We need a remotely driven bomb disposal robot for police squads, about 40 a year. It goes up to a suspect bag, looks at it, then picks it up or shoots it with a disruptor while the officer stays behind cover. It works in trains, stairwells and car parks, so it can't be wider than 550 mm. The chassis can't be longer than 950 mm over its running gear when it turns on a landing. It has to climb stairs with 180 mm risers at up to 40 degrees, clear 45 mm under the belly and do at least 2.5 km/h on the flat.

It must lift 4 kg at full stretch, 500 mm past the foremost point of the machine, and reach a luggage rack 1.5 m up. It should grip anything up to 170 mm across. It also carries the squads' own disruptor: 2.7 kg, 40 mm barrel, two M6 threads 60 mm apart. The officer needs a picture to aim it by. If power or a brake fails, the arm mustn't drop what it holds. One button on the robot has to kill every drive while we keep the picture, and if the robot dies we drag it home on a rope with its drives locked.

Ready to go with the disruptor on, I want 58.5 kg. The arm has to come off by hand, without tools, and go back without wobble. It runs at 25.2 V like the rest of the squads' kit, for 3 hours on a charge, sealed to IP65. A small machine shop will build it. They have no foundry or press shop, and two fitters do all the assembly.

## Design

**What the stairs and the bag ask for**

I size for 67 kg, because that is where my mass estimate lands, not for the 58.5 kg wanted.

- Stairs at 40°: 67 × 9.81 × sin 40° = 422 N along the slope.
- Arm level and straight, with 4 kg in the jaws: moments about each joint, below.
- Step: something must reach above a 180 mm edge before the body does.

**Choices at the brief's limits**

| Question | Option | Result |
|---|---|---|
| Getting up a step | Six wheels | On fixed axles they need a radius of about 180 mm; three in line are 1,080 mm long. Too long |
| | Tracks with fixed raised noses | Noses at both ends leave 950 − 518 = 432 mm of flat track. Step edges lie 180 / sin 40° = 280 mm apart, so it would often rest on only one |
| | **Tracks with four swinging flippers** | 822 mm with flippers upright, 1,199 mm flat |
| Holding the arm | Planetary gearbox on each joint | Can be driven backward, so a failed brake drops the load |
| | Screw strut and crank | Must stop short of its dead points; the shoulder needs 210° |
| | **Worm gearboxes** | Hold by themselves, but waste over half the motor's work |
| Aiming the arm | Turret | Another bearing, motor and seal on a robot already too heavy |
| | **Turn on the tracks** | No extra parts |

**Tracks and flippers**

The axles are 620 mm apart. At 30° a flipper's tip axle stands 101 + 227 × sin 30° = 214 mm high, above the riser.

Each track has one 18 N·m, 150 rpm gearmotor and a 15:21 chain, which give 24 N·m at the wheel after losses. The slope needs 422 × 0.0764 / 2 = 16 N·m a side. Speed is 107 rpm × 2π × 76.4 mm = 3.1 km/h. The left track is driven at the rear and the right one at the front, so both halves of the hull use the same pieces. Main wheel and flipper root wheel are bolted together, so the same motor also drives the flipper belts.

A 20 mm shaft joins each flipper pair through the hollow wheel shafts. Lifting half the robot takes 329 N × 0.227 m = 75 N·m. A 58 N·m gearmotor through 18:38 gears gives 120 N·m, and its clutch slips when that reaches 150 N·m. The tooth force is then 150 / 0.038 = 3.9 kN, so a cage holds a second bearing beyond the pinion.

**Arm**

With estimated masses and centres, the shoulder carries 4 × 1.38 + 2.7 × 1.25 + 8.5 × 1.05 + 7 × 0.33 = 20.1 kg·m, or 197 N·m.

| Joint | Needed | Given |
|---|---|---|
| Shoulder | 197 N·m | 15 × 40 × 0.37 = 222 N·m |
| Elbow | 75 N·m | 7.4 × 36 × 0.45 = 120 N·m |
| Wrist pitch | 13 N·m | 1.5 × 50 × 0.40 = 30 N·m |

The shoulder's efficiency is that at starting; with the same friction the elbow would still give 95 N·m and the wrist 23 N·m. All three efficiencies are below 50%, so the load can't turn the worms back. The motors lie inside the arm tubes. The 58 mm tube carries most where it leaves the shoulder's socket, turned down to 56.95 mm: 190 N·m / 6,470 mm³ = 29 MPa.

The shoulder stands 105 mm right of the centre line and 310 mm up, so the belt's cleats pass beneath it. A spacer at the elbow steps the forearm back toward the middle. The deck is 12 mm thick under the arm's shoe; I estimate 85 MPa there at 220 N·m, still to be tested.

The arm's foot drops into a tapered shoe. A hand-turned pin with a cone pulls it down and sideways, which takes out the play.

In the gripper, an M12 × 1.5 screw pulls a nut back between two forked jaws. Its 2,350 N becomes 2,350 / 2 × 26 / 122 = 250 N at each finger before friction.

**Pieces and how they are made**

At 40 a year, with no foundry or press shop, nearly everything starts as plate, bar or tube.

| Pieces | Material | Process | What it asks of the shape |
|---|---|---|---|
| Hull sides, deck | 6061 | Laser-cut, then routed | Flat plates with shallow pockets and steps |
| Floor | 5052 | Laser-cut | Flat |
| Track frames, corner bars | 6061 box section, flat bar | Sawn, milled | Constant section |
| Wheel shafts | 7075 | Turned | Steps on one axis |
| Wheels | Acetal | Turned or milled | Round grooves for teeth |
| Belts | Natural rubber on aramid band | Compression moulded | Endless, lugs and cleats in one |
| Flipper shafts | 100Cr6 | Hardened, ground | One diameter; needles run on it |
| Flipper gears | 42CrMo4 | Hobbed, hardened | Open tooth ends |
| Gearbox housings | 6061 | Milled from block | Worm bore right through |
| Worms | 42CrMo4 | Chased, hardened, ground | Run-outs beside the thread |
| Jaws | 7075 | Milled | Reached from both sides |
| Deck gasket; lid gaskets | EPDM; foam | Laser-cut | Flat |

Motors, bronze worm wheels, bearings, seals, chains, encoders, camera modules, modem and battery are bought. The shop has no press for the belts, so a rubber moulder has to be found for them.

**Power, stop and cables**

The battery is 25.2 V, 20 Ah, and lies in the box section inside the left track. The stop button opens two relays in series and drops the brakes. Radio, cameras and the mast camera's pan and tilt servos are fed ahead of those relays and stay on.

The arm's wires run inside the tubes and twist along the hollow joint shafts. Wrist roll is endless, so it has a slip ring. On the arm, only the lamp, the disruptor and its aiming camera have leads outside. Short loops join arm and radio to the deck.

**Building and opening it**

Drives go on the floor first, then end walls, side plates with their axles, chains and boards. Track frames, wheels and belts follow, then the deck and flippers. The upper arm is built on the bench and dropped in; forearm, hand, gripper and radio follow. For service, eight screws free a tube from its gearbox, and the motor then unscrews on its plate.

**Against the brief**

- Width 550 mm: met, 494 mm over the flipper screws.
- Chassis length 950 mm: met, 822 mm with flippers upright.
- Stairs: torque and flipper height are enough; grip and balance to be tested.
- Belly clearance 45 mm: met unloaded, not shown under load. There are 54 mm below the hull's screw heads. A plain box section would hang at 101 − 60 = 41 mm beside the belts, and set 6 mm higher it would leave only 4 mm for the belt's jack screw and lock nut, which stand 7.2 mm high. So the frame's inner lower corner is milled off, 14 mm wide and 6 mm high, and a bar bonded inside shuts it: 41 + 6 = 47 mm. The panels' lowest screw heads, just outside the belts, are 46 mm up. The 1 mm to spare is for the cleats' squash, to be measured under 67 kg; if they give more, they must be made taller.
- Speed 2.5 km/h: met by calculation, 3.1 km/h.
- 4 kg, 500 mm past the machine: met by calculation, 570 mm with flippers flat. The shoulder has only about 10% in hand. By the same estimates it doesn't tip forward: about the front axle, arm and load bring 8.5 kg·m and the rest 49 × 0.31 = 15 kg·m.
- 1.5 m high: the height is met, 310 + 1,382 = 1,692 mm. At 1.5 m the grip is only some 80 mm past the tracks with the flippers up, and the hand then points about 60° upward, so taking a bag off a rack is to be tested; if it fails, the shoulder must stand further forward.
- Grip 170 mm: the jaws open 195 mm; their hold on round things of that size is to be tested.
- Disruptor: carried on a clamped rail with its own aiming camera; recoil to be tested. Its muzzle stands some 300 mm ahead of the grip, above and to the left, so it may have to come off before the jaws can reach a bag against a wall. Picking up there with it on is missed. It must sit at least 300 mm further back; whether it then clears the elbow, and the hand stands its blast, has to be worked out and tested.
- Arm holds without power or brake: met by calculation for the worm joints and the jaws; to be tested under vibration. The jaws' screw climbs 1.5 / (π × 11) = 0.043, less than the friction of greased bronze on steel, about 0.1. Wrist roll relies on its brake, so there the load could swing round, but not fall.
- One stop button, picture kept: tracks, flippers, arm and jaws are cut; to be tested. The mast camera's pan and tilt servos stay live, so "every drive" is missed. Their supply must move behind the relays. That takes a fused output on the main board, a seventh core in the radio's leads and a modem that feeds its servo bus from it, all to be worked out; whether the camera then holds its tilt is to be tested.
- Rope: met by calculation for the bollard on flat ground; its M8 screw and the deck are to be tested. With a friction of 0.8 the pull is 0.8 × 657 = 526 N, which at 42 mm on the bollard's 18 mm neck gives 22 N·m / 550 mm³ = 40 MPa; 6061 yields at about 276 MPa. Up 40° stairs it would be 657 × (sin 40° + 0.8 × cos 40°) = 825 N and 63 MPa, but there the cleats may catch on the edges, which is to be tested.
- Mass 58.5 kg: **missed**, about 67 kg estimated. I see no cheap way to save 8.5 kg, so I ask the buyer: will 67 kg do, or may reach or load shrink?
- Arm off by hand: met; one pin and two plugs. It is a lift of some 20 kg, and the radio comes off with it. Freedom from wobble to be tested.
- 25.2 V: met. Three hours: 504 Wh allows 168 W on average; to be tested.
- IP65: to be tested.
- Driven from cover: modem and cameras are in the model, the officer's console isn't and has to be worked out; radio range indoors is to be tested.
- Two fitters: not shown; their hours for 40 a year are to be timed on the first robot.

Weak spots:

- Stretched out backward with 4 kg, the robot tips about its rear axle unless the rear flippers are down. That stays open until there is a lock: the controller must refuse this reach until the flippers' encoder shows them down, and then keep them there. The lock is to be tested.
- Joints working together at full load share the battery's current and slow down.
- The pinion cage has a wall of only 26 − 22 − 2.75 = 1.25 mm beside two screw holes. The cage carries two thirds of the tooth force, 2.6 kN, and the stress in that wall has to be worked out.

Open points, not yet in the model below:

- Release waits for the servos' supply, the disruptor's new place, the officer's console, the lock on the backward reach and the sum for the cage's wall.
- It also waits for the buyer's answer on mass.

design.py (build123d, millimetres) builds the pieces and their assembly, and ends with product, the parts list, where each made piece names the folder of its shop programs. Its other words: bodies: what moves as one, the first standing still; joins: how the copies of a body hold; joints: a tree, each at 0 in the pose drawn; loops: pins that close a linkage; couples: gears, screws, belts and cables; rolls: how it runs on the floor; order: each copy with the way it comes from, and how far; show: about six seconds of the product at work; along: threaded on before the wire is fixed; yearly: how many are made in a year; spec: the ratings, loads, sizes and flows of such a product; drives: what moves each axis; tools: tool points with their payload; harnesses: wires and cables with their ends, holds and runs, cut to length. Part 1 of 5:

FILE: design.py
"""ZEUS 2 tracked bomb disposal robot. X is to its right, Y forward from the rear axle, Z up."""
from collections import defaultdict, namedtuple
from contextlib import contextmanager
from dataclasses import dataclass
from functools import cache
from math import acos, atan2, cos, degrees, hypot, pi, radians, sin, sqrt, tan

from build123d import *


FLIPPER_RISE = 30
ARM_LEAN = 41
FOREARM_DROP = 30
JAW_ANGLE = 6
TOOL_ROLL, TOOL_RISE = 7, 10
LAMP_DIP = 25

# Tracks. Stations along an axle are measured outward from the centre line.
WHEELBASE = 620
FLIPPER_LENGTH = 226.8
WHEEL_R, WHEEL_TEETH = 75, 24
TIP_R, TIP_TEETH = 36.8, 12
BELT_W, BELT_T, BELT_PITCH, BELT_CORD = 50, 6, 20, 1.4
LUG_R, GROOVE_R = 4.5, 5.5
BELT_CORD_W, BELT_CORD_T = 48, 1
CLEAT_H, CLEAT_T, CLEAT_BEVEL, CLEAT_PITCH = 20, 8, 5, 75
AXLE_Z = WHEEL_R + BELT_T + CLEAT_H
MAIN_X, FLIPPER_X = 150, 212
WHEEL_W = BELT_W + 1
RING_D, RING_BORE, RING_T, RING_PCD, RING_SCREWS = 160, 124, 2, 136, 12
WEB_X, DRIVE_PILOT, DRIVE_PCD, WHEEL_JOINT_X, AXLE_END_X = 156, 40, 60, 181, 196
HOUSING_PILOT, HOUSING_PCD, AXLE_SEATS = 62, 76, (106, 129)
SHAFT_D, SHAFT_PLAY = 20, 0.02
BUSH_D, BUSH_FLANGE, ROOT_HUB = 12, 4, 12

# Flippers
BEAM_X, BEAM_T, BEAM_DEPTH = 231.5, 6, 33
DISC_T, DISC_PCD, DISC_SCREWS = 3, 130, 24
FLIPPER_END_X = BEAM_X + BEAM_T + DISC_T
HUB_PILOT, HUB_PCD = 30, 50
TIP_DISC_D, TIP_PCD, TIP_SCREWS = 88, 62, 12
SLIDER_W, SLIDER_BACK, SLIDER_TAIL, SLIDER_SCREWS = 28, 8, 100, ((140, 0), (168, 0))
JACK_WALL, SLIDER_BOSS = 110, (36, 8.5)

# Hull
HULL_W, HULL_H, SIDE_T, FLOOR_T = 204, 82, 10, 3
NOSE, END_T, RAIL_RISE = 56, 14, 6
END_RAILS = ((36, 10), (11, 12), (-15, 12))
END_SCREWS, LAMP_BAR_Z, LAMP_BAR_SCREWS = (11, -15), 24, ((-68, 0), (0, 0), (68, 0))
END_BLANKS, STEP_BLANKS = ((-61, -2), (-8, -2)), [(x, 40) for x in (-57, -19, 19, 57)]  # accessory threads, shut by screws
LAMP_LEAD_X, LAMP_LEAD_HOLE = 20, 7
HULL_L = WHEELBASE + 2 * NOSE
FLOOR_Z = AXLE_Z - HULL_H / 2
GASKET_T, GASKET_GAP = 1, 0.8  # rubber, squeezed 20%
FOAM_T, FOAM_GAP = 1.5, 1  # closed-cell foam, squeezed 33%
DECK_T, DECK_END_T, DECK_STEP_Y = 5, 3, 36
UNDER_DECK = FLOOR_Z + HULL_H + GASKET_GAP
DECK_Z, DECK_END_Z = UNDER_DECK + DECK_T, UNDER_DECK + DECK_END_T
EDGE_SCREWS, END_EDGE_SCREWS, END_EDGE_Y = [76 * k - 342 for k in range(10)], (-72, 72), -46
DECK_SCREWS = EDGE_SCREWS + [s * y for s in (-1, 1) for y in (152, 228, 285)]
DECK_BED_T, DECK_BED = 7, ((16, 8), (48, 8), (48, 27), (100, 27), (100, 170), (16, 170), (16, 66), (-84, 66), (-84, 44), (16, 44))
DECK_RIB, DECK_RIB_Y, END_SEAL_L, END_SEAL_W = (180, 14), -33, 132, 4
FRAME_L, FRAME_H, FRAME_W, FRAME_WALL, FRAME_END_T = 440, 120, 60, 3, 20
FRAME_BOLTS = [(x, y) for x in (-210, 210) for y in (-30, -3)]
FRAME_STEP, CORNER_BAR = (14, 6), (17, 7)  # width and height of the corner milled off beside the belt, and of the bar that shuts it
PANEL_STATIONS = (-195, -65, 65, 195)
PANEL_SCREWS = [(x, y) for x in PANEL_STATIONS for y in (-52, 52)]
STRIP_T, STRIP_SCREWS, STRIP_AT = 10, ((-170, 0), (0, 0), (170, 0)), MAIN_X - HULL_W / 2 - SIDE_T
STRIP_W, STRIP_END, STRIP_RAMP = 26, FRAME_L / 2 + 10, 4
BELT_JACK, JACK_GUIDES, GUIDE_PIN, TENSION_SHOE = (FRAME_L - FRAME_END_T) / 2, (-26, -15), (8, 60), (44, -33, 18)
JACK_NUT_H, JACK_STACK = 3.2, 7.2
BATTERY, BATTERY_AT, BATTERY_PORT = (292, 90, 46), 38, (-155, 0)
BATTERY_CRADLE, BATTERY_PAD, PANEL_SEAL_W = (12, 26, 25), (30, 80, 14), 5

# Drives in the hull, given for the rear half; the front half is the same, turned about the middle
GEAR_MODULE, GEAR_TEETH, PINION_TEETH, GEAR_X, GEAR_W, GEAR_HUB = 2, 38, 18, 51, 20, 32
PINION_X, PINION_W, PINION_JOURNAL, PINION_L = GEAR_X - 1, GEAR_W + 2, 23, 42
FLIPPER_MOTOR_X, FLIPPER_MOTOR_Y = 33, GEAR_MODULE * (GEAR_TEETH + PINION_TEETH) / 2
FLIPPER_BRACKET_T, FLIPPER_BRACKET_TOP, FLIPPER_BRACKET_END, FLIPPER_RING = 16, 29, 33, 48
FLIPPER_BRACKET_X = FLIPPER_MOTOR_X + FLIPPER_BRACKET_T / 2
CAGE_DEPTH, CAGE_SCREW, CAGE_DOWELS = PINION_X + PINION_JOURNAL - FLIPPER_MOTOR_X - FLIPPER_BRACKET_T, (-4, -29), ((27.5, 0), (8, -28))
TRACK_MOTOR_X, TRACK_MOTOR_Y, CHAIN_SETTING, TRACK_BRACKET_W = -67, 161.7, 2, 66
CHAIN_PITCH, CHAIN_X, AXLE_SPROCKET, MOTOR_SPROCKET = 9.525, 93, 21, 15
BRACKET_T, FLIPPER_FEET, TRACK_FEET, BRACKET_WALL_SCREWS = 10, (-25, 25, 80), (-24, 20, 64, 108), (-2, -28)
TOE_END, TOE_FLAT, TOE_H, TOE_ROOT_H = 117, 30, 11, 30
MAIN_BOARD, DRIVE_BOARD, ARM_BOARD, BOARD_T, BOARD_INSET = (170, 80), (170, 68), (70, 70), 1.6, 5
DRIVE_BOARD_Y, STANDOFF_H = 232, 8
DRIVE_PAD, DRIVE_PAD_AT, ARM_PAD, ARM_PAD_AT = (56, 16, 9), (46, -2), (44, 10, 1.5), (0, -10)
ARM_PAD_GAP = 1.2
BOARD_SUPPORTS = [(0, DRIVE_BOARD_Y - 18), (0, DRIVE_BOARD_Y + 18), (0, WHEELBASE / 2 - 24)]
TIE_MOUNTS, BATTERY_TIE = [(x, 120) for x in (-34, -12, 6, 22)] + [(6, 16), (22, 16)], (-93, 410)
DECK_TIES = [(x, 205) for x in (-48, -4)] + [(x, 415) for x in (-36, -16, 6, 45, -70)]

# Deck fittings, (x, y)
STOP_AT, KEY_AT, BOLLARD_AT = (-69, 98), (40, 600), (38, 24)
POSTS_AT = ((-70, 536), (-43, 536))
RADIO_SOCKET_AT, ARM_SOCKET_AT = (-29, 247), (29, 247)
CHARGE_SOCKET_AT = (-88, 572)
SOCKET_FLANGE, SOCKET_FLANGE_SCREW = (32, 2), 12
CAMERA_X, CAMERA_Y, CAMERA_GLAND_Y = -18, -32, 86
CAMERA_W, CAMERA_L, CAMERA_SCREW, BEZEL_T, POST_H = 46, 52, 17.5, 3, 24
CLOCK_PIN, POST_PINS, AIM_PIN = (3, 8), (9, 6), 10
RAIL_X, RAIL_Y, RAIL_L, RAIL_SCREWS = 60, 431, 170, ((0, -60), (0, 60))
SINK_X, SINK_Y, SINK, SINK_SCREWS = 44, 308, (62, 66, 6), ((-24, -24), (24, 24))

# Arm foot, radio module and camera mast
ARM_X, SHOULDER_Y, SHOULDER_Z = 105, 98, 310  # the right belt's cleats run past under the shoulder
FOOT_T, FOOT_R, SHOE_L, SHOE_H, SHOE_WALL, SHOE_CHEEK = 26, 42, 108, 40, 13, 15
TENON_W, TENON_WEDGE, TENON_LEAD, TENON_PLAY, TENON_GAP = 70, 8, 3, 0.4, 2
SHOE_PIN, SHOE_KEY, CHEEK_BOLTS = (14, 20), (-18, 31), ((-45, 29), (45, 29))  # (y, z)
LOCK_D, LOCK_BODY, LOCK_HOLE, LOCK_SEAT, LOCK_DRAW, LOCK_KNOB = 10, 20, 11.5, 19.5, 0.4, 32
LOCK_THREAD = (3 - SHOE_WALL - FOOT_T, 1 - SHOE_WALL - FOOT_T - SHOE_CHEEK)
SHOE_SCREWS, CHEEK_FEET = [(-19, -46), (-19, -8), (-19, 46), (4, -46), (4, 46)], [(20.5, y) for y in (-46, -8, 46)]
RADIO, RADIO_AT, RADIO_LID_T = (136, 80, 43), (-28, 55, 227), 5
RADIO_ROOM, RADIO_ROOM_X, RADIO_SEAL_W = (118, 68, 14), -3, 3
RADIO_BOLTS, RADIO_GLANDS, RADIO_PORT_Z, COAX_PORT = ((28, 243), (54, 243)), (-44, -20, 4), 16, (20, 31)
RADIO_LID_SCREWS, RADIO_LID_SEAMS = [(x, s * y) for x, y in ((-62, 35), (62, 27)) for s in (-1, 1)], (-26, 22)
MODEM, MODEM_AT = (76, 36, 16), (-14, -14)
WHIP_AT, REAR_WHIP_AT, WHIP_D, WHIP_L = (-62, 78), (32, -30), 13, 320
DATA_BASE, VIDEO_BASE = (20, 62), (27, 70)
MAST_AT, MAST_D, MAST_H = (-131, 80), 25, 104
SERVO, SERVO_AXIS, SERVO_PCD, HORN_PCD, HORN_T = (50, 30, 36), 15, 32, 14, 3
TILT_RISE, CRADLE_T = 44, 6

# Arm
UPPER_ARM, FOREARM, FOREARM_X = 666, 450, -35
LID, LID_T, POD_ROOM = 88, 3, 74
LID_SCREWS = [(x, y) for x in (-40.5, 0, 40.5) for y in (-40.5, 0, 40.5) if x or y]
POD_L, POD_D, POD_W, POD_LEFT, POD_RIGHT, POD_LEDGE = 120, 112, 90, 30, -32, -21
POD_SINK, POD_PLUGS = (76, 76, 12), (-21, 7)
SPIGOT_L, TUBE_SCREW, TUBE_WALL, BOND = 32, 16, 3.5, 0.2
SOCKET_SCREWS, SOCKET_SEAL, POD_WELL = (11, 25), 4, 5
BARREL_D, BARREL_L = 80, 71
FORE_POD_X, FORE_SIDE, NOSE_R, FORE_GLANDS = 80, 30, 24, (56, 80, 104)
PLUG_SEAT_D, PLUG_SEAT_X = 20, 2.5 - NOSE_R

# Hand and gripper
HAND_BACK, HAND_FRONT, HAND_R, HAND_TOP, HAND_SIDE = -38, 50, 37, 63, 38
HAND_LID_SCREWS = ((-33, -32), (-33, 58), (38, -20), (38, 44))
ROLL_TEETH, ROLL_PINION_TEETH, ROLL_GEAR_X = 64, 20, 55  # module 1
ROLL_MOTOR_Y, ROLL_EARS = (ROLL_TEETH + ROLL_PINION_TEETH) / 2, ((0, -18), (0, 18))
ROLL_COVER_T, ROLL_COVER_SCREWS = 25, [(x, y) for x in (-30, 56) for y in (-29, 29)]
HAND_CLIP = (-3, 28)
ROLL_RING, ROLL_RING_X, CONTACT_D, CONTACT_X = (38, 49), 21.5, 20, 13
ROLL_TAIL, ROLL_NOSE, GRIPPER_X, GRIPPER_PILOT, PILOT_L, LOCK_X = 6, 49, 90, 40, 16, 83
CHEEK_GAP, CHEEK_T, CHEEK_SCREWS = 40, 4, ((7, -21), (7, 21), (84, -12), (84, 12))
JAW_PIVOT, JAW_T, JAW_SWING, NUT_PIN_Y = (44, 42), 14, 36, 16
# A finger's face, as (distance from the pivot, depth behind the gripper's middle plane): heel, bottom of the vee, lip and tip
FINGER, FINGER_W, FINGER_WALL = ((78, 8), (122, 22), (152, 0), (166, 0)), 40, 5
PAD_X, PAD_L, TIP_PAD_L, PAD_T = FINGER[1][0], 36, 12, 3
BRIDGE_X, BRIDGE_L, WIRE_WAY_Z = 62, 30, 16

# Tool mount
CLAMPS_X, CLAMP_W, CLAMP_H, CLAMP_SCREW = (185, 245, 360), 20, 44, 30
TOOL_RAIL_T, TOOL_X, TOOL_Y, TOOL_SCREWS = 20, 400, -20, (110, 170)
TOOL_W, TOOL_H, TOOL_BODY, TOOL_L, TOOL_BARREL, TOOL_CAPS = 68, 194, 245, 620, 40, 62
AIM_X, AIM_REACH, AIM_H, AIM_SCREW, AIM_T = 295, 120, 36, 26, 5

# Standard parts: bore, outside, width
AXLE_BEARING, AXLE_SEAL, NEEDLE_BEARING = (35, 55, 10), (40, 55, 7), (20, 26, 20)
BRACKET_BEARING, PINION_BEARING, TIP_BEARING = (20, 47, 14), (25, 42, 9), (12, 28, 12)
ROLL_BEARINGS, SCREW_BEARINGS = ((40, 52, 7), (50, 65, 7)), ((12, 24, 6), (8, 22, 7))
TIP_GROOVE, TIP_CIRCLIP_T = (29.4, 1.3), 1.2  # DIN 472, for a 28 bore
# DIN 6885 keys: width, height, length, depth in the shaft
HUB_KEY, GEAR_KEY, SPROCKET_KEY = (6, 6, 40, 3.5), (6, 6, GEAR_HUB, 3.5), (10, 8, 18, 5)
SPROCKET_KEY_X = CHAIN_X + 1.5
CORD, CORD_GAP, CORD_GROOVE = 1.5, 1.15, 2  # O-rings, squeezed 23% in a groove filled to 77%
SHIM_T = 0.5  # DIN 988, chosen in steps of 0.1 to set the end float
PITCH = {2: 0.4, 2.5: 0.45, 3: 0.5, 4: 0.7, 5: 0.8, 6: 1, 8: 1.25, 10: 1.5, 12: 1.5, 16: 1.5}
CLEAR = {2: 2.4, 2.5: 2.9, 3: 3.4, 4: 4.5, 5: 5.5, 6: 6.6, 8: 9}
CAP_HEAD = {2: (3.8, 1.5), 2.5: (4.5, 2), 3: (5.5, 2.5), 4: (7, 3), 5: (8.5, 4), 6: (10, 5), 8: (13, 6)}
BUTTON_HEAD = {3: (5.7, 2), 4: (7.6, 2.5), 5: (9.5, 3), 6: (10.5, 4), 8: (14, 5)}
COUNTERSUNK_HEAD = {5: (11.2, 3)}
SLIP = 0.05  # comes off every pilot that slides into a bore
PRESS, JOURNAL = 0.02, 0.01  # a bearing's seat is N7 and its journal k5
RETAINED = 0.02  # play for retaining compound
PIN_PRESS = 0.03  # comes off the hole of an m6 dowel

# Gearmotors: gearhead and motor (diameter, length), shaft, centring boss, face screws (circle, size), key and its station
Gearmotor = namedtuple("Gearmotor", "head motor shaft boss screws key key_at")
TRACK_MOTOR = Gearmotor((62, 56), (60, 84), (14, 34), (40, 3), (52, 5), (5, 5, 16, 3), 24)
FLIPPER_MOTOR = Gearmotor((62, 64), (56, 54), (16, 60), (40, 2.5), (52, 5), (5, 5, 40, 3), 38)
SHOULDER_MOTOR = Gearmotor((38, 58), (38, 90), (10, 30), (18, 2), (25, 3), (3, 3, 20, 1.8), 17)
ARM_MOTOR = Gearmotor((32, 55), (32, 100), (9, 28), (15, 2), (22, 3), (3, 3, 16, 1.8), 16)
WRIST_MOTOR = Gearmotor((26, 40), (26, 80), (6, 22), (11, 2), (17, 2.5), (2, 2, 10, 1.2), 14)
ROLL_MOTOR = Gearmotor((26, 33), (26, 51), (6, 18), (13, 0.5), None, (2, 2, 14, 1.2), 9)
JAW_MOTOR = Gearmotor((22, 26), (22, 42), (6, 20), (12, 2), (17, 2), (2, 2, 10, 1.2), 10.5)


@dataclass(frozen=True)
class WormJoint:
    """A worm gearbox of the arm: Z along its output, X along the tube, the worm on the +Y side. Its inside is"""
    module: float
    worm_d: float
    thread: float
    seats: tuple
    worm_bearing: tuple
    bearing: tuple
    seal: tuple
    key: tuple
    bore: float
    face: float
    hub: float
    r: float
    barrel: float
    flange: tuple
    bolts: tuple
    tube: float
    socket: tuple
    motor: Gearmotor
    plate: float
    end: float
    front: float
    keys: tuple
    duct: tuple
    clip: tuple
    teeth: int
    shim: float

    centre = property(lambda j: (j.module * j.teeth + j.worm_d) / 2)
    room = property(lambda j: 2 * j.r - 14)
    seat = property(lambda j: j.hub + j.bearing[2])
    back = property(lambda j: -j.seat - 3)
    cover = property(lambda j: j.seat + j.seal[2])
    output = property(lambda j: j.cover + 1 + j.flange[1])
    pilot = property(lambda j: j.bore + 8)
    ring = property(lambda j: j.bearing[0] + 16)
    motor_x = property(lambda j: j.socket[1] + MOTOR_PLATE_T)
    worm_end = property(lambda j: j.socket[1] - 2.5)
    plate_screws = property(lambda j: [polar(j.plate / 2, a) for a in (0, 60, 120, 180, 300)])
    grease_plug = property(lambda j: j.seats[1] - 4)
    keyway_end = property(lambda j: j.motor_x - j.motor.key_at - j.motor.key[2] / 2 - 0.5)
    tube_end = property(lambda j: j.tube - 1)
    clip_screw = property(lambda j: shifted([j.clip], polar(CLIP_REACH, CLIP_TURN + 90)))
    cover_screws = property(lambda j: ring(2 * j.r - 7, 4, 45))
    cap_screws = property(lambda j: ring(j.worm_bearing[1] / 2 + j.barrel, j.bolts[1], 180 / j.bolts[1]))
    output_bolts = property(lambda j: ring(j.bolts[0], j.bolts[1], 180 / j.bolts[1]))


WORM_FLANK, WORM_PLAY = 20, 0.06  # pressure angle, and the backlash in modules, which comes off the wheel
MOTOR_PLATE_T, ONE_KEY, TWO_KEYS = 4, (0,), (0, 180)
SHOULDER_JOINT = WormJoint(module=2.5, teeth=40, worm_d=26, shim=25, thread=36, seats=(-34, 33), worm_bearing=(17, 35, 10), bearing=AXLE_BEARING,
                           seal=(40, 50, 7), key=(10, 8, 25, 5), keys=TWO_KEYS, bore=20, face=20, hub=13, r=62, end=-53, front=48, barrel=25, flange=(78, 8),
                           bolts=(64, 6, 6), tube=58, socket=(67, 53, 85), motor=SHOULDER_MOTOR, plate=44, duct=(51, -19.5, 9), clip=(14, 32))
ARM_JOINT = WormJoint(module=2, teeth=36, worm_d=22, shim=22, thread=28, seats=(-28, 36), worm_bearing=(15, 32, 9), bearing=AXLE_BEARING,
                      seal=(40, 50, 7), key=(10, 8, 25, 5), keys=TWO_KEYS, bore=20, face=18, hub=13, r=48, end=-48, front=48, barrel=23, flange=(78, 8),
                      bolts=(64, 6, 6), tube=58, socket=(67, 55, 87), motor=ARM_MOTOR, plate=40, duct=(36, -18.5, 9), clip=(14, 32))
WRIST_JOINT = WormJoint(module=1, teeth=50, worm_d=14, shim=19, thread=18, seats=(-21, 22), worm_bearing=(10, 26, 8), bearing=(25, 42, 9),
                        seal=(30, 38, 5), key=(6, 6, 16, 3.5), keys=ONE_KEY, bore=14, face=10, hub=9, r=35, end=-35, front=35, barrel=19, flange=(54, 7),
                        bolts=(42, 4, 5), tube=48, socket=(57, 40, 68), motor=WRIST_MOTOR, plate=33, duct=(23, -15, 7), clip=(8, 23))
READER, READER_GAP, READER_SCREWS = (8, 22, 5), 0.5, ((0, -8), (0, 8))
CAP_H = 13
RING_W, RING_GAP = 4, 1  # encoder rings, and their running clearance
SHAFT_TURN = 120  # from foot or forearm to the key of its shaft
CLIP_BORE, CLIP_RISE, CLIP_REACH, CLIP_TURN = 4.4, 7.5, 5.2, 35
COAX_D, LEAD_D, TRUNK_D = 1.8, 3.5, 5.6

UP = (Align.CENTER, Align.CENTER, Align.MIN)
DOWN = (Align.CENTER, Align.CENTER, Align.MAX)


# ---------------------------------------------------------------- Features

def polar(r, angle):
    return r * cos(radians(angle)), r * sin(radians(angle))


def ring(pcd, count, first=0):
    return [polar(pcd / 2, first + 360 * k / count) for k in range(count)]


def corners(x, y):
    return [(-x, -y), (x, -y), (x, y), (-x, y)]


def shifted(spots, by):
    return [(x + by[0], y + by[1]) for x, y in spots]


def board_screws(size):
    return corners(size[0] / 2 - BOARD_INSET, size[1] / 2 - BOARD_INSET)


def reader_at(ring_d):
    return -(ring_d / 2 + READER_GAP + READER[0] / 2), 0


def at_x(x):
    """The plane of (y, z) at x."""
    return Plane.YZ.offset(x)


def at_y(y):
    """The plane of (x, z) at y; it looks toward -Y."""
    return Plane.XZ.offset(-y)


def at_z(z):
    return Plane.XY.offset(z)


CENTRE = [(0, 0)]


def turned(*profile, axis=Axis.Z, mode=Mode.ADD):
    """Revolves a closed profile of (diameter, station) corners; a third number chamfers that corner."""
    spots, outline = [Vector(p[0] / 2, p[1]) for p in profile], []
    for k, (spot, p) in enumerate(zip(spots, profile)):
        beside = (spots[k - 1], spots[(k + 1) % len(spots)])
        outline += [spot + (other - spot).normalized() * p[2] for other in beside] if len(p) > 2 else [spot]
    across = Vector(0, 1, 0) if axis.direction.X else Vector(1, 0, 0)
    revolve(Face(Wire.make_polygon([across * p.X + axis.direction * p.Y for p in outline])), axis, mode=mode)


def holes(plane, spots, d, depth):
    """Holes that sink behind the plane; a negative depth runs in front of it."""
    with Locations(*[plane.location * Pos(*spot) for spot in spots]):
        Cylinder(d / 2, abs(depth), align=DOWN if depth > 0 else UP, mode=Mode.SUBTRACT)


def tapped(plane, spots, size, depth):
    """Blind threads, drilled three pitches deeper."""
    holes(plane, spots, size, depth)
    holes(plane, spots, size - PITCH[size], depth + 3 * PITCH[size] * (1 if depth > 0 else -1))


def counterbored(plane, spots, size, depth, sunk):
    holes(plane, spots, CLEAR[size], depth)
    holes(plane, spots, CAP_HEAD[size][0] + (1 if size > 3 else 0.4), sunk)


def countersunk(plane, spots, size, depth):
    """For ISO 10642 heads, flush with the plane."""
    r = COUNTERSUNK_HEAD[size][0] / 2
    holes(plane, spots, CLEAR[size], depth)
    with Locations(*[plane.location * Pos(*spot) for spot in spots]):
        Cone(0, r, r, align=DOWN, mode=Mode.SUBTRACT)


def seat(plane, spot, d, depth):
    """A fitted bore with its 0.5 mm lead-in."""
    holes(plane, [spot], d, depth)
    with Locations(plane.location * Pos(*spot) * Rot(0 if depth > 0 else 180, 0, 0)):
        Cone(d / 2, d / 2 + 0.5, 0.5, align=DOWN, mode=Mode.SUBTRACT)


def key_seat(d, key, station, square=False, turns=ONE_KEY):
    """The slots for DIN 6885 keys, from the +X side of a shaft; a key with square ends needs it longer."""
    for turn in turns:
        with BuildSketch(Plane(Rot(0, 0, turn) * at_x(d / 2 - key[3]).location)) as slot:
            with Locations((0, station)):
                SlotOverall(key[2] + key[0] * square, key[0], rotation=90)
        extrude(slot.sketch, key[1], mode=Mode.SUBTRACT)


def keyway_top(d, key):
    return d / 2 + key[1] - key[3] + 0.3


def keyway(d, key, turns=ONE_KEY):
    """The DIN 6885 keyways through a hub, from its +X side."""
    with Locations(*[Rot(0, 0, turn) for turn in turns]):
        Box(keyway_top(d, key), key[0], 600, align=(Align.MIN, Align.CENTER, Align.CENTER), mode=Mode.SUBTRACT)


def blind_keyway(d, key, mouth, end):
    """It ends in a cross hole, where the slotting tool runs out."""
    with Locations((0, 0, (mouth + end) / 2)):
        Box(keyway_top(d, key), key[0], abs(mouth - end), align=(Align.MIN, Align.CENTER, Align.CENTER), mode=Mode.SUBTRACT)
    holes(at_x(0), [(0, end)], key[0] + 0.8, -2 * d)


def grooved(bore, station):
    """The corners of an O-ring's groove in a pilot, for a profile that runs toward +Z."""
    near, far = station - CORD_GROOVE / 2, station + CORD_GROOVE / 2
    return (bore - SLIP, near), (bore - 2 * CORD_GAP, near), (bore - 2 * CORD_GAP, far), (bore - SLIP, far)


def flat_gasket(outline, window, thickness, *punched):
    """punched: (spots, diameter) for each set of holes."""
    with BuildPart() as gasket:
        extrude(outline, thickness)
        extrude(window, thickness, mode=Mode.SUBTRACT)
        for spots, d in punched:
            holes(at_z(thickness), spots, d, thickness)
    return gasket.part


def rounded(width, height, r, at=(0, 0)):
    with BuildSketch() as outline:
        with Locations(at):
            RectangleRounded(width, height, r)
    return outline.sketch


def loop(r0, r1, length):
    """The face inside a band round two circles, the second of them at x = length."""
    a = degrees(acos((r0 - r1) / length))
    p, q, far = [Vector(*polar(r0, s * a)) for s in (1, -1)], [Vector(*polar(r1, s * a)) for s in (1, -1)], Vector(length, 0)
    return Face(Wire([Edge.make_three_point_arc(p[0], (-r0, 0), p[1]), Edge.make_line(p[1], far + q[1]),
                      Edge.make_three_point_arc(far + q[1], (length + r1, 0), far + q[0]), Edge.make_line(far + q[0], p[0])]))


def along_loop(r0, r1, length, pitch, start=0):
    """Evenly spaced places on that band, from behind the first circle; each has its X pointing outward."""
    a = acos((r0 - r1) / length)
    back, run, nose = r0 * (pi - a), length * sin(a), r1 * a
    half = back + run + nose
    count, places = round(2 * half / pitch), []
    for k in range(count):
        s = (start + 2 * half * k / count) % (2 * half)
        side, s = (1, s) if s <= half else (-1, 2 * half - s)
        turn = pi - s / r0 if s < back else a if s < back + run else (half - s) / r1
        share = min(max((s - back) / run, 0), 1)
        r = r0 + (r1 - r0) * share
        places.append(Pos(length * share + r * cos(turn), side * r * sin(turn)) * Rot(0, 0, side * degrees(turn)))
    return places


def backlash(module):
    return 0.08 * module


def gear_face(module, teeth, angle=20, play=None):
    """An involute gear with a tooth on +X."""
    pitch, play = module * teeth / 2, play or backlash(module)
    base, tip, root = pitch * cos(radians(angle)), pitch + module, pitch - 1.25 * module
    involute = lambda r: tan(acos(base / r)) - acos(base / r)
    half = lambda r: degrees((pi * module / 2 - play) / (2 * pitch) + involute(pitch) - involute(max(r, base)))
    low = max(base, root)
    flank, edges = (low, (low + tip) / 2, tip), []
    for k in range(teeth):
        mid, step = 360 * k / teeth, 360 / teeth
        for side in (-1, 1):
            edges.append(Edge.make_three_point_arc(*[polar(r, mid + side * half(r)) for r in flank]))
            if low > root:
                edges.append(Edge.make_line(*[polar(r, mid + side * half(r)) for r in (root, low)]))
        edges.append(Edge.make_three_point_arc(*[polar(tip, mid + side * half(tip)) for side in (-1, 0, 1)]))
        edges.append(Edge.make_three_point_arc(*[polar(root, mid + a) for a in (half(root), step / 2, step - half(root))]))
    face = Face(Wire(edges))
    return face if face.normal_at().Z > 0 else -face


def pod_room(x, top):
    """An electronics pocket with a ledge for the board in each corner, a rib that takes the bridges' heat, and the threads for its lid."""
    with BuildSketch(at_z(POD_LEDGE)) as room:
        with Locations((x, 0)):
            RectangleRounded(POD_ROOM, POD_ROOM, 7)
    extrude(room.sketch, top - POD_LEDGE, mode=Mode.SUBTRACT)
    with BuildSketch(at_z(POD_LEDGE)) as well:
        with Locations((x, 0)):
            Rectangle(POD_ROOM - 4, POD_ROOM - 4)
            Rectangle(76, 76, rotation=45, mode=Mode.INTERSECT)
            with Locations(ARM_PAD_AT):
                Rectangle(POD_ROOM, ARM_PAD[1], mode=Mode.SUBTRACT)
        offset(amount=-6.5)
        offset(amount=6.5)
    with BuildSketch(at_z(POD_LEDGE)) as relief:
        with Locations((x, 0)):
            Rectangle(POD_ROOM - 4, POD_ROOM - 4)
            Rectangle(76, 76, rotation=45, mode=Mode.INTERSECT)
        fillet(relief.vertices(), 6.5)
    extrude(relief.sketch, -ARM_PAD_GAP, mode=Mode.SUBTRACT)
    extrude(well.sketch, -POD_WELL, mode=Mode.SUBTRACT)
    tapped(at_z(top), shifted(LID_SCREWS, (x, 0)), 3, 7)


# ---------------------------------------------------------------- Hull

def lid_screws(stations=EDGE_SCREWS):
    """Where deck and floor are screwed to the walls."""
    sides = [(s * (HULL_W + SIDE_T) / 2, WHEELBASE / 2 + y) for s in (-1, 1) for y in stations]
    return sides + both_ends([(x, END_EDGE_Y) for x in END_EDGE_SCREWS])


def both_ends(spots):
    return list(spots) + [(-x, WHEELBASE - y) for x, y in spots]


def bracket_feet():
    return ([(FLIPPER_BRACKET_X, y) for y in FLIPPER_FEET],
            [(TRACK_MOTOR_X - BRACKET_T / 2, TRACK_MOTOR_Y - y) for y in TRACK_FEET])


def standoff_spots():
    return shifted(board_screws(MAIN_BOARD), (0, WHEELBASE / 2)) + both_ends(shifted(board_screws(DRIVE_BOARD), (0, DRIVE_BOARD_Y)))


def end_wall_screws():
    return [(s * (HULL_L - END_T) / 2, z) for s in (-1, 1) for z in END_SCREWS]


def camera_spots(y):
    return [(CAMERA_X, y), (CAMERA_X, WHEELBASE - y)]


FOOT_X = ARM_X - SHOULDER_JOINT.output - FOOT_T / 2


def make_side_plate():
    with BuildPart() as plate:
        Box(HULL_L, HULL_H, SIDE_T, align=UP)
        chamfer(plate.edges().filter_by(Axis.Z).group_by(Axis.Y)[0], RAIL_RISE)
        for axle in ((-WHEELBASE / 2, 0), (WHEELBASE / 2, 0)):
            seat(at_z(SIDE_T), axle, HOUSING_PILOT, SIDE_T)
            holes(at_z(SIDE_T), shifted(ring(HOUSING_PCD, 4, 45), axle), 5, SIDE_T)
        holes(at_z(SIDE_T), end_wall_screws(), CLEAR[5], SIDE_T)
        holes(at_z(SIDE_T), FRAME_BOLTS, 6, SIDE_T)
        holes(at_z(SIDE_T), [BATTERY_PORT], 26, SIDE_T)
        with BuildSketch():
            with GridLocations(132, 0, 3, 1):
                RectangleRounded(127, 56, 9)
            with GridLocations(486, 0, 2, 1):
                RectangleRounded(46, 56, 9)
        extrude(amount=SIDE_T - 2.5, mode=Mode.SUBTRACT)
        for side, stations in ((-1, EDGE_SCREWS), (1, DECK_SCREWS)):
            tapped(at_y(side * HULL_H / 2), [(x, SIDE_T / 2) for x in stations], 4, -side * 8)
    return plate.part


def make_end_wall():
    """Three cross rails stand proud of the wall; the light bar lies under the top one."""
    web = END_T - RAIL_RISE
    with BuildPart() as wall:
        Box(HULL_W, HULL_H, web, align=UP)
        for z, height in END_RAILS:
            with Locations((0, z)):
                Box(HULL_W, height, END_T, align=UP)
        for side in (-1, 1):
            tapped(at_x(side * HULL_W / 2), [(z, END_T / 2) for z in END_SCREWS], 5, side * 12)
            tapped(at_y(side * HULL_H / 2), [(x, -END_EDGE_Y - NOSE + END_T) for x in END_EDGE_SCREWS], 4, -side * 8)
        for x, width in ((-30, 114), (72, 30)):  # pockets inside
            extrude(rounded(width, 44, 9, (x, -5)), web - 3, mode=Mode.SUBTRACT)
        holes(at_z(web), shifted(LAMP_BAR_SCREWS, (0, LAMP_BAR_Z)), 3, web)
        holes(at_z(web), END_BLANKS, 4, web)
        holes(at_z(web), [(LAMP_LEAD_X, LAMP_BAR_Z)], LAMP_LEAD_HOLE, web)
        holes(at_z(web), [(FLIPPER_BRACKET_X, z) for z in BRACKET_WALL_SCREWS], CLEAR[5], web)
    return wall.part


def make_floor():
    """Each track motor slides in its slots to set the chain."""
    with BuildPart() as floor:
        with BuildSketch():
            with Locations((0, WHEELBASE / 2)):
                RectangleRounded(HULL_W + 2 * SIDE_T, HULL_L - 2 * RAIL_RISE + 3, 3)
            with Locations(*both_ends(bracket_feet()[1])):
                SlotCenterToCenter(2 * CHAIN_SETTING, 5.3, rotation=90, mode=Mode.SUBTRACT)
        extrude(amount=FLOOR_T)
        holes(at_z(FLOOR_T), lid_screws(), CLEAR[4], FLOOR_T)
        holes(at_z(FLOOR_T), both_ends(bracket_feet()[0]), CLEAR[5], FLOOR_T)
        holes(at_z(FLOOR_T), standoff_spots(), 3, FLOOR_T)
    return floor.part


def make_deck_gasket():
    """It is narrow between the two screws of each end, so that the deck can squeeze it there."""
    with BuildPart() as gasket:
        with BuildSketch():
            with Locations((0, WHEELBASE / 2)):
                RectangleRounded(HULL_W + 2 * SIDE_T, HULL_L, 3)
                RectangleRounded(HULL_W - 2, HULL_L - 2 * END_T - 3, 3, mode=Mode.SUBTRACT)
            with Locations(*both_ends([(0, -NOSE)])):
                RectangleRounded(END_SEAL_L, 2 * (END_T - END_SEAL_W), 3, mode=Mode.SUBTRACT)
        extrude(amount=GASKET_T)
        holes(at_z(GASKET_T), lid_screws(DECK_SCREWS), 4.2, GASKET_T)
    return gasket.part


def make_deck():
    """A thick bed underneath leads the loads of arm and bollard to the side plates; a rib under each end holds the gasket down."""
    top = at_z(DECK_T)
    with BuildPart() as deck:
        with BuildSketch():
            with Locations((0, WHEELBASE / 2)):
                RectangleRounded(HULL_W + 2 * SIDE_T, HULL_L, 3)
        extrude(amount=DECK_END_T)
        with Locations((0, WHEELBASE / 2)):
            Box(HULL_W + 2 * SIDE_T, WHEELBASE - 2 * DECK_STEP_Y, DECK_T, align=UP)
        with BuildSketch() as rib:
            Polygon(*DECK_BED, align=None)
            fillet(rib.vertices(), 9)
            with Locations(*both_ends([(0, DECK_RIB_Y)])):
                RectangleRounded(*DECK_RIB, 4)
        extrude(amount=-DECK_BED_T)
        holes(top, lid_screws(DECK_SCREWS), CLEAR[4], DECK_T)
        holes(top, shifted(SHOE_SCREWS + CHEEK_FEET, (FOOT_X, SHOULDER_Y)) + camera_spots(CAMERA_Y), CLEAR[6], DECK_T + DECK_BED_T)
        holes(top, [BOLLARD_AT], CLEAR[8], DECK_T + DECK_BED_T)
        holes(top, camera_spots(CAMERA_Y + POST_PINS[0]), CLOCK_PIN[0] + SLIP, DECK_T)
        holes(top, STEP_BLANKS, 4, DECK_T + DECK_BED_T)
        holes(top, camera_spots(CAMERA_GLAND_Y), 12, DECK_T)  # M12 x 1.5 glands
        holes(top, [RADIO_SOCKET_AT, ARM_SOCKET_AT, CHARGE_SOCKET_AT], 16, DECK_T)  # M16 x 1.5 sockets
        holes(top, shifted(corners(SOCKET_FLANGE_SCREW, SOCKET_FLANGE_SCREW), RADIO_SOCKET_AT), 3, DECK_T)
        holes(top, [STOP_AT, KEY_AT], 16.2, DECK_T)  # IEC 60947-5-1 16 mm panel holes
        holes(at_z(0), [STOP_AT], 28, -3)
        for spot in POSTS_AT:
            holes(top, shifted(((0, -9.5), (0, 9.5)), spot), 7, DECK_T)
            holes(top, [spot], 3, DECK_T)
        for side in (-1, 1):
            holes(top, shifted(RAIL_SCREWS, (side * RAIL_X, RAIL_Y)), 4, DECK_T)
            holes(top, shifted(SINK_SCREWS, (side * SINK_X, SINK_Y)), 3, DECK_T)
    return deck.part


FRAME_WINDOW = (FRAME_L - 2 * FRAME_END_T - 6, FRAME_H - 24, 10)


def make_track_frame():
    """The box section inside each main belt; the left one is the battery compartment."""
    with BuildPart() as frame:
        with BuildSketch(at_x(0)):
            with Locations((0, FRAME_W / 2)):
                Rectangle(FRAME_H, FRAME_W)
                Rectangle(FRAME_H - 2 * FRAME_WALL, FRAME_W - 2 * FRAME_WALL, mode=Mode.SUBTRACT)
        extrude(amount=FRAME_L / 2, both=True)
        with Locations((0, -FRAME_H / 2)):  # belly clearance
            Box(2 * FRAME_L, 2 * FRAME_STEP[1], 2 * FRAME_STEP[0], mode=Mode.SUBTRACT)
        with BuildSketch(at_z(FRAME_W)):
            RectangleRounded(*FRAME_WINDOW)
        extrude(amount=-FRAME_WALL, mode=Mode.SUBTRACT)
        extrude(rounded(BATTERY[0] - 60, HULL_H - 24, 10, (BATTERY_AT, 0)), FRAME_WALL, mode=Mode.SUBTRACT)  # the side plate shuts it
        counterbored(at_z(FRAME_W), FRAME_BOLTS, 6, FRAME_W, FRAME_WALL)
        holes(at_z(FRAME_W), PANEL_SCREWS, 3, FRAME_WALL)
        holes(at_z(FRAME_WALL), [BATTERY_PORT], 26, FRAME_WALL)
        holes(at_y(FRAME_H / 2), [(BELT_JACK, STRIP_AT)], CLEAR[6], -FRAME_WALL)
        holes(at_y(FRAME_H / 2), [(BELT_JACK, STRIP_AT + z) for z in JACK_GUIDES], GUIDE_PIN[0] + 0.5, -FRAME_WALL)
        for side in (-1, 1):
            holes(at_y(side * FRAME_H / 2), shifted(STRIP_SCREWS, (0, STRIP_AT)), 3, -side * FRAME_WALL)
    return frame.part


def frame_plug(pockets, way):
    """The block that is bonded into an end of the box section, with its pockets; two of the frame's bolts lie in it. way: +1 if X points up."""
    extrude(rounded(FRAME_H - 2 * FRAME_WALL - BOND, FRAME_W - 2 * FRAME_WALL - BOND, 1, (0, FRAME_W / 2 - FRAME_WALL - BOND / 2)), FRAME_END_T)
    for x, width in pockets:
        extrude(Pos(0, 0, 3 * (way > 0)) * rounded(width, 48, 4.5, (x, FRAME_W / 2 - FRAME_WALL)), FRAME_END_T - 3, mode=Mode.SUBTRACT)
    holes(at_y(FRAME_W), [(way * y, FRAME_END_T / 2) for _, y in FRAME_BOLTS[:2]], 11, -FRAME_W)
    with Locations((-way * FRAME_H / 2, -FRAME_WALL)):
        Box(2 * FRAME_STEP[1], 2 * FRAME_STEP[0], 3 * FRAME_END_T, mode=Mode.SUBTRACT)


def make_corner_bar():
    """Bonded inside the box section, it shuts the corner that is milled off for belly clearance."""
    floor, far = FRAME_WALL - FRAME_H / 2, FRAME_WALL + CORNER_BAR[0]
    low, top, (across, up) = floor + BOND / 2, floor + CORNER_BAR[1], FRAME_STEP
    with BuildPart() as bar:
        with BuildSketch(at_x(0)):
            Polygon((top, FRAME_WALL), (top, far), (low, far), (low, across), (up - FRAME_H / 2, across), (up - FRAME_H / 2, FRAME_WALL), align=None)
        extrude(amount=FRAME_L / 2 - FRAME_END_T - BOND, both=True)
    return bar.part


def make_frame_end():
    with BuildPart() as plug:
        frame_plug(((-30, 48), (16.5, 10), (44, 11)), -1)
    return plug.part


def make_jack_block():
    """Shuts the other end of the box section, and holds the jack screw and the guide pins of the tension shoe."""
    top, spot, bar = at_x(FRAME_H / 2 - FRAME_WALL), (STRIP_AT - FRAME_WALL, FRAME_END_T / 2), 24
    with BuildPart() as block:
        frame_plug(((22, 34), (-16.5, 10), (-44, 11)), 1)
        holes(top, [spot], 6, bar)
        holes(top, [(spot[0] + z, spot[1]) for z in JACK_GUIDES], GUIDE_PIN[0] + 0.1, bar)
    return block.part


def make_tension_shoe():
    """Lifts the upper run on a jack screw with a lock nut; Y is up. 30 mm of lift takes up 6 mm of belt, whose cord holds its length to 1 mm."""
    length, inner, outer = TENSION_SHOE
    with BuildPart() as shoe:
        with BuildSketch(at_z(inner)) as outline:
            Rectangle(length, STRIP_T, align=(Align.CENTER, Align.MIN))
            fillet(outline.vertices().group_by(Axis.Y)[-1], 8)
        extrude(amount=outer - inner)
        extrude(Pos(0, 0, -8) * rounded(28, 2 * JACK_STACK, 3.2), outer + 8, mode=Mode.SUBTRACT)
        holes(at_y(0), [(0, z) for z in JACK_GUIDES], GUIDE_PIN[0] - PIN_PRESS, STRIP_T)
    return shoe.part


def make_battery_cradle():
    """One at each end of the pack, bonded into the box section; the pack lifts out sideways."""
    back, arms, thickness = BATTERY_CRADLE
    with BuildPart() as cradle:
        extrude(rounded(back + arms, FRAME_H - 2 * FRAME_WALL - BOND, 2, ((BATTERY[0] + back - arms) / 2, 0)), thickness)
        extrude(rounded(BATTERY[0] + 0.2, BATTERY[1] + 0.2, 4.1), thickness, mode=Mode.SUBTRACT)
        with Locations(*[(BATTERY[0] / 2, side * FRAME_H / 2) for side in (-1, 1)]):  # room for the corner bar, whichever way round
            Box(BATTERY[0], 2 * (FRAME_WALL + CORNER_BAR[1] + BOND), 2 * (CORNER_BAR[0] + BOND), mode=Mode.SUBTRACT)
    return cradle.part


def make_battery_pad():
    """One between each inner pair of the panel's screws; squeezed 2 mm, they hold the pack in its cradles."""
    with BuildPart() as pad:
        extrude(rounded(*BATTERY_PAD[:2], 8), BATTERY_PAD[2])
    return pad.part


def make_frame_panel():
    with BuildPart() as panel:
        with BuildSketch():
            RectangleRounded(FRAME_L, FRAME_H, 6)
        extrude(amount=RING_T)
        holes(at_z(RING_T), PANEL_SCREWS, CLEAR[3], RING_T)
        holes(at_z(RING_T), FRAME_BOLTS, 11.5, RING_T)
    return panel.part


def make_panel_gasket():
    """A narrow band with an eye for each screw, which the thin panel can squeeze all round."""
    with BuildSketch() as outline:
        RectangleRounded(*FRAME_WINDOW)
        offset(amount=PANEL_SEAL_W)
        with Locations(*PANEL_SCREWS):
            Circle(PANEL_SEAL_W)
    return flat_gasket(outline.sketch, rounded(*FRAME_WINDOW), FOAM_T, (PANEL_SCREWS, 3.2))


def slide_strip(end):
    """The belt's lugs glide on it; both ends are ramped."""
    with BuildPart() as strip:
        with Locations((-STRIP_END, 0)):
            Box(STRIP_END + end, STRIP_W, STRIP_T, align=(Align.MIN, Align.CENTER, Align.MIN))
        chamfer(strip.edges().filter_by(Axis.Y).group_by(Axis.Z)[-1], STRIP_RAMP)
        counterbored(at_z(STRIP_T), STRIP_SCREWS, 3, STRIP_T, 5)
    return strip.part


def make_slide_strip():
    return slide_strip(STRIP_END)


def make_upper_strip():
    return slide_strip(BELT_JACK - TENSION_SHOE[0] / 2 - 2)


def make_track_bracket():
    """X points to the axle. The toe reaches under the flipper motor, and spreads the chain's pull along the floor."""
    with BuildPart() as bracket:
        with BuildSketch() as outline:
            with Locations((0, -4)):
                Rectangle(TRACK_BRACKET_W, HULL_H - 8)
            fillet(outline.vertices().group_by(Axis.Y)[-1], 20)
            with Locations((0, -HULL_H / 2)):
                Polygon((0, 0), (TOE_END, 0), (TOE_END, TOE_H), (TOE_END - TOE_FLAT, TOE_H), (TRACK_BRACKET_W / 2, TOE_ROOT_H), align=None)
            fillet(outline.vertices().sort_by_distance((TRACK_BRACKET_W / 2, TOE_ROOT_H - HULL_H / 2, 0))[0], 8)
            fillet(outline.vertices().sort_by_distance((TOE_END - TOE_FLAT, TOE_H - HULL_H / 2, 0))[0], 8)
        extrude(amount=BRACKET_T)
        seat(at_z(0), (0, 0), TRACK_MOTOR.boss[0], -BRACKET_T)
        holes(at_z(BRACKET_T), ring(TRACK_MOTOR.screws[0], 4, 45), CLEAR[5], BRACKET_T)
        tapped(at_y(-HULL_H / 2), [(x, BRACKET_T / 2) for x in TRACK_FEET], 5, 11)
    return bracket.part


def flipper_motor_screws(side):
    """The two on the gear's side (-1), or the two that also hold the pinion's cage."""
    return [spot for spot in ring(FLIPPER_MOTOR.screws[0], 4, 45) if side * spot[0] > 0]


def make_flipper_bracket():
    """The motor lifts out through the slot."""
    start, thickness, motor = END_T - NOSE, FLIPPER_BRACKET_T, (FLIPPER_MOTOR_Y, 0)
    face = at_z(thickness)
    with BuildPart() as bracket:
        with BuildSketch() as outline:
            with Locations((start, -HULL_H / 2)):
                Rectangle(FLIPPER_MOTOR_Y + FLIPPER_BRACKET_END - start, HULL_H / 2 + FLIPPER_BRACKET_TOP, align=(Align.MIN, Align.MIN))
            fillet(outline.vertices().group_by(Axis.Y)[-1], 22)
        extrude(amount=thickness)
        seat(at_z(0), motor, FLIPPER_MOTOR.boss[0], -thickness)
        counterbored(face, shifted(flipper_motor_screws(-1), motor), 5, thickness, 6)
        holes(face, shifted(flipper_motor_screws(1), motor), CLEAR[5], thickness)
        holes(face, shifted([CAGE_SCREW], motor), 5, thickness)
        holes(face, shifted(CAGE_DOWELS, motor), 6 - PIN_PRESS, thickness)
        with Locations(motor):
            Box(FLIPPER_MOTOR.shaft[0] + 1, HULL_H, thickness, align=(Align.CENTER, Align.MIN, Align.MIN), mode=Mode.SUBTRACT)
        seat(at_z(0), (0, 0), BRACKET_BEARING[1] - PRESS, -BRACKET_BEARING[2])
        holes(face, CENTRE, BRACKET_BEARING[1] - 5, thickness)
        tapped(at_z(0), shifted(READER_SCREWS, reader_at(FLIPPER_RING)), 2.5, -5)
        tapped(at_y(-HULL_H / 2), [(x, thickness / 2) for x in FLIPPER_FEET], 5, 11)
        tapped(at_x(start), [(z, thickness / 2) for z in BRACKET_WALL_SCREWS], 5, -9.5)
    return bracket.part

def make_pinion_cage():
    """Reaches round the pinion and holds a bearing beyond it, which takes two thirds of the tooth force off the gearhead."""
    top = CAGE_DEPTH + PINION_BEARING[2]
    with BuildPart() as cage:
        with BuildSketch():
            with Locations((FLIPPER_BRACKET_END, FLIPPER_BRACKET_TOP)):
                RectangleRounded(59, 65, 18, align=(Align.MAX, Align.MAX))
        extrude(amount=top)
        with BuildSketch():
            Circle(GEAR_MODULE * (PINION_TEETH + 4) / 2)
            with Locations((9, 0), (-12, -HULL_H / 2)):
                Rectangle(HULL_H, HULL_H, align=(Align.MAX, Align.MIN))
        extrude(amount=CAGE_DEPTH, mode=Mode.SUBTRACT)
        seat(at_z(top), (0, 0), PINION_BEARING[1] - PRESS, PINION_BEARING[2])
        holes(at_z(top), flipper_motor_screws(1) + [CAGE_SCREW], CLEAR[5], top)
        holes(at_z(top), CAGE_DOWELS, 6 + SLIP, top)
    return cage.part


# ---------------------------------------------------------------- Axles, wheels and belts

def make_axle_housing():
    wall, (inner, outer), d, w = HULL_W / 2 + SIDE_T, AXLE_SEATS, AXLE_BEARING[1] - PRESS, AXLE_BEARING[2]
    end = outer + w + AXLE_SEAL[2]
    with BuildPart() as housing:
        turned((d, inner, 0.5), (HOUSING_PILOT - SLIP, inner, 0.5), (HOUSING_PILOT - SLIP, wall), (88, wall, 0.5), (88, wall + 6, 0.5),
               (64, wall + 6), (64, end, 0.5), (d, end, 0.5), (d, outer), (51, outer), (51, inner + w), (d, inner + w))
        holes(at_z(wall + 6), ring(HOUSING_PCD, 4, 45), CLEAR[5], 6)
    return housing.part


def make_wheel_shaft():
    """The hollow shaft that turns a main wheel and its flipper's root wheel."""
    d, shoulder, needle = AXLE_BEARING[0], AXLE_SEATS[1] + AXLE_BEARING[2], AXLE_END_X - NEEDLE_BEARING[2]
    with BuildPart() as shaft:
        turned((22, 84, 0.5), (d - SHAFT_PLAY, 84, 1), (d - SHAFT_PLAY, AXLE_SEATS[0] - 4), (d + JOURNAL, AXLE_SEATS[0] - 3),
               (d + JOURNAL, AXLE_SEATS[0] - 1.6), (d - 2, AXLE_SEATS[0] - 1.6), (d - 2, AXLE_SEATS[0]),  # DIN 471 groove
               (d + JOURNAL, AXLE_SEATS[0]), (d + JOURNAL, shoulder), (AXLE_SEAL[0], shoulder, 0.5), (AXLE_SEAL[0], WEB_X - 9), (78, WEB_X - 9, 0.5), (78, WEB_X, 0.5),
               (DRIVE_PILOT - SLIP, WEB_X), (DRIVE_PILOT - SLIP, AXLE_END_X, 1), (NEEDLE_BEARING[1] - 2 * PRESS, AXLE_END_X, 0.5),
               (NEEDLE_BEARING[1] - 2 * PRESS, needle), (22, needle))
        holes(at_z(WEB_X), ring(DRIVE_PCD, 3), 8, 9)
        key_seat(d, SPROCKET_KEY, SPROCKET_KEY_X)
    return shaft.part


def ring_screws():
    return ring(RING_PCD, RING_SCREWS, 180 / WHEEL_TEETH)


def toothed_rim(r, teeth, start, end):
    with BuildSketch(at_z(start)) as rim:
        Circle(r)
        with PolarLocations(r, teeth):
            Circle(GROOVE_R, mode=Mode.SUBTRACT)
    extrude(rim.sketch, end - start)


def make_main_wheel():
    inner, outer = MAIN_X - WHEEL_W / 2, MAIN_X + WHEEL_W / 2
    with BuildPart() as wheel:
        toothed_rim(WHEEL_R, WHEEL_TEETH, inner, outer)
        holes(at_z(inner), CENTRE, RING_BORE, inner - WEB_X)
        holes(at_z(outer), CENTRE, RING_BORE, outer - WEB_X - 6)
        with Locations((0, 0, WEB_X)):
            Cylinder(39, WHEEL_JOINT_X - WEB_X, align=UP)
        seat(at_z(WEB_X), (0, 0), DRIVE_PILOT, WEB_X - WHEEL_JOINT_X)
        holes(at_z(WHEEL_JOINT_X), ring(DRIVE_PCD, 3), BUSH_D, WHEEL_JOINT_X - WEB_X)
        holes(at_z(outer), ring(101, 6, 30), 18, WHEEL_W)
        tapped(at_z(outer), ring_screws(), 3, 7)
        tapped(at_z(inner), ring_screws(), 3, -7)
    return wheel.part


def make_root_wheel():
    inner, outer = FLIPPER_X - WHEEL_W / 2, BEAM_X - 1.5
    with BuildPart() as wheel:
        toothed_rim(WHEEL_R, WHEEL_TEETH, inner, outer)
        holes(at_z(outer), CENTRE, RING_BORE, outer - WHEEL_JOINT_X - ROOT_HUB)
        with Locations((0, 0, WHEEL_JOINT_X)):
            Cylinder(39, ROOT_HUB, align=UP)
        seat(at_z(WHEEL_JOINT_X), (0, 0), DRIVE_PILOT, -ROOT_HUB)
        holes(at_z(outer), ring(DRIVE_PCD, 3), BUSH_D, WHEEL_W)
        holes(at_z(outer), ring(101, 6, 30), 18, WHEEL_W)
        tapped(at_z(inner), ring_screws(), 3, -7)
    return wheel.part


def make_wheel_bush():
    """Drives both wheels, and takes the bolt's force off their plastic."""
    end = WEB_X - WHEEL_JOINT_X - ROOT_HUB
    with BuildPart() as bush:
        turned((8.2, end), (BUSH_D - 2 * SLIP, end, 0.3), (BUSH_D - 2 * SLIP, 0), (18, 0), (18, BUSH_FLANGE), (8.2, BUSH_FLANGE))
    return bush.part


def make_wheel_ring():
    with BuildPart() as flange:
        Cylinder(RING_D / 2, RING_T, align=UP)
        holes(at_z(RING_T), CENTRE, RING_BORE, RING_T)
        holes(at_z(RING_T), ring_screws(), CLEAR[3], RING_T)
    return flange.part


MAIN_LOOP, FLIPPER_LOOP, FIRST_CLEAT = (WHEEL_R, WHEEL_R, WHEELBASE), (WHEEL_R, TIP_R, FLIPPER_LENGTH), 45


def make_belt_cord(r0, r1, length):
    """The endless aramid band on the pitch line, which carries the pull. It stands on its edge in the mould."""
    outer, inner = BELT_CORD + BELT_CORD_T / 2, BELT_CORD - BELT_CORD_T / 2
    with BuildPart() as cord:
        with BuildSketch(at_z(-BELT_W / 2)):
            add(loop(r0 + outer, r1 + outer, length))
            add(loop(r0 + inner, r1 + inner, length), mode=Mode.SUBTRACT)
        extrude(amount=BELT_CORD_W)
    return cord.part


def belt(r0, r1, length, first_cleat=0):
    """An endless belt with round drive lugs inside and bevelled cleats outside."""
    cord = (r0 + BELT_CORD, r1 + BELT_CORD, length)
    top, half = BELT_T + CLEAT_H - BELT_CORD, BELT_W / 2
    with BuildPart() as band:
        with BuildSketch():
            add(loop(r0 + BELT_T, r1 + BELT_T, length))
            add(loop(r0, r1, length), mode=Mode.SUBTRACT)
            with Locations(*[place * Pos(-BELT_CORD, 0) for place in along_loop(*cord, BELT_PITCH)]):
                Circle(LUG_R)
        extrude(amount=half, both=True)
        with BuildSketch(*[Plane(place * Rot(90, 0, 0) * Pos(0, 0, -CLEAT_T / 2)) for place in along_loop(*cord, CLEAT_PITCH, first_cleat)]):
            Polygon((2, -half), (top - CLEAT_BEVEL, -half), (top, CLEAT_BEVEL - half), (top, half - CLEAT_BEVEL), (top - CLEAT_BEVEL, half), (2, half), align=None)
        extrude(amount=CLEAT_T)
    return band.part


def belt_rubber(whole, cord):
    with BuildPart() as rubber:
        add(whole)
        add(cord, mode=Mode.SUBTRACT)
    return rubber.part


def make_main_belt():
    return belt_rubber(belt(*MAIN_LOOP, FIRST_CLEAT), make_belt_cord(*MAIN_LOOP))


def make_flipper_belt():
    return belt_rubber(belt(*FLIPPER_LOOP), make_belt_cord(*FLIPPER_LOOP))


# ---------------------------------------------------------------- Flippers

HUB_KEY_X, GEAR_KEY_X = FLIPPER_END_X - HUB_KEY[2] / 2 - 0.1, GEAR_X + GEAR_HUB / 2
GEAR_SCREW, PINION_SCREW = GEAR_HUB - 6, PINION_L - 4.5


def make_flipper_shaft():
    with BuildPart() as shaft:
        turned((0, -FLIPPER_END_X), (SHAFT_D - SHAFT_PLAY, -FLIPPER_END_X, 0.5), (SHAFT_D - SHAFT_PLAY, FLIPPER_END_X, 0.5), (0, FLIPPER_END_X))
        key_seat(SHAFT_D, GEAR_KEY, GEAR_KEY_X, True, TWO_KEYS)
        for side in (-1, 1):
            key_seat(SHAFT_D, HUB_KEY, side * HUB_KEY_X, True, TWO_KEYS)
            tapped(at_z(side * FLIPPER_END_X), CENTRE, 6, side * 12)
    return shaft.part


def make_flipper_gear():
    with BuildPart() as gear:
        extrude(gear_face(GEAR_MODULE, GEAR_TEETH), GEAR_W)
        turned((0, GEAR_W), (38, GEAR_W), (38, GEAR_HUB, 0.5), (0, GEAR_HUB))
        seat(at_z(GEAR_HUB), (0, 0), SHAFT_D, GEAR_HUB)
        keyway(SHAFT_D, GEAR_KEY, TWO_KEYS)
        holes(at_y(0), [(0, GEAR_SCREW)], 5, 20)
        holes(at_z(GEAR_W), ring(50, 8, 22.5), 11, GEAR_W)
    return gear.part


def make_flipper_pinion():
    journal, end = PINION_BEARING[0] + JOURNAL, PINION_JOURNAL + PINION_BEARING[2]
    with BuildPart() as pinion:
        extrude(gear_face(GEAR_MODULE, PINION_TEETH), PINION_W)
        turned((0, PINION_W), (29, PINION_W), (29, PINION_JOURNAL), (journal, PINION_JOURNAL), (journal, end), (24.5, end + 1), (24.5, PINION_L, 0.5), (0, PINION_L))
        seat(at_z(0), (0, 0), FLIPPER_MOTOR.shaft[0], -PINION_L)
        keyway(FLIPPER_MOTOR.shaft[0], FLIPPER_MOTOR.key)
        holes(at_x(0), [(0, PINION_SCREW)], 4, 20)
    return pinion.part
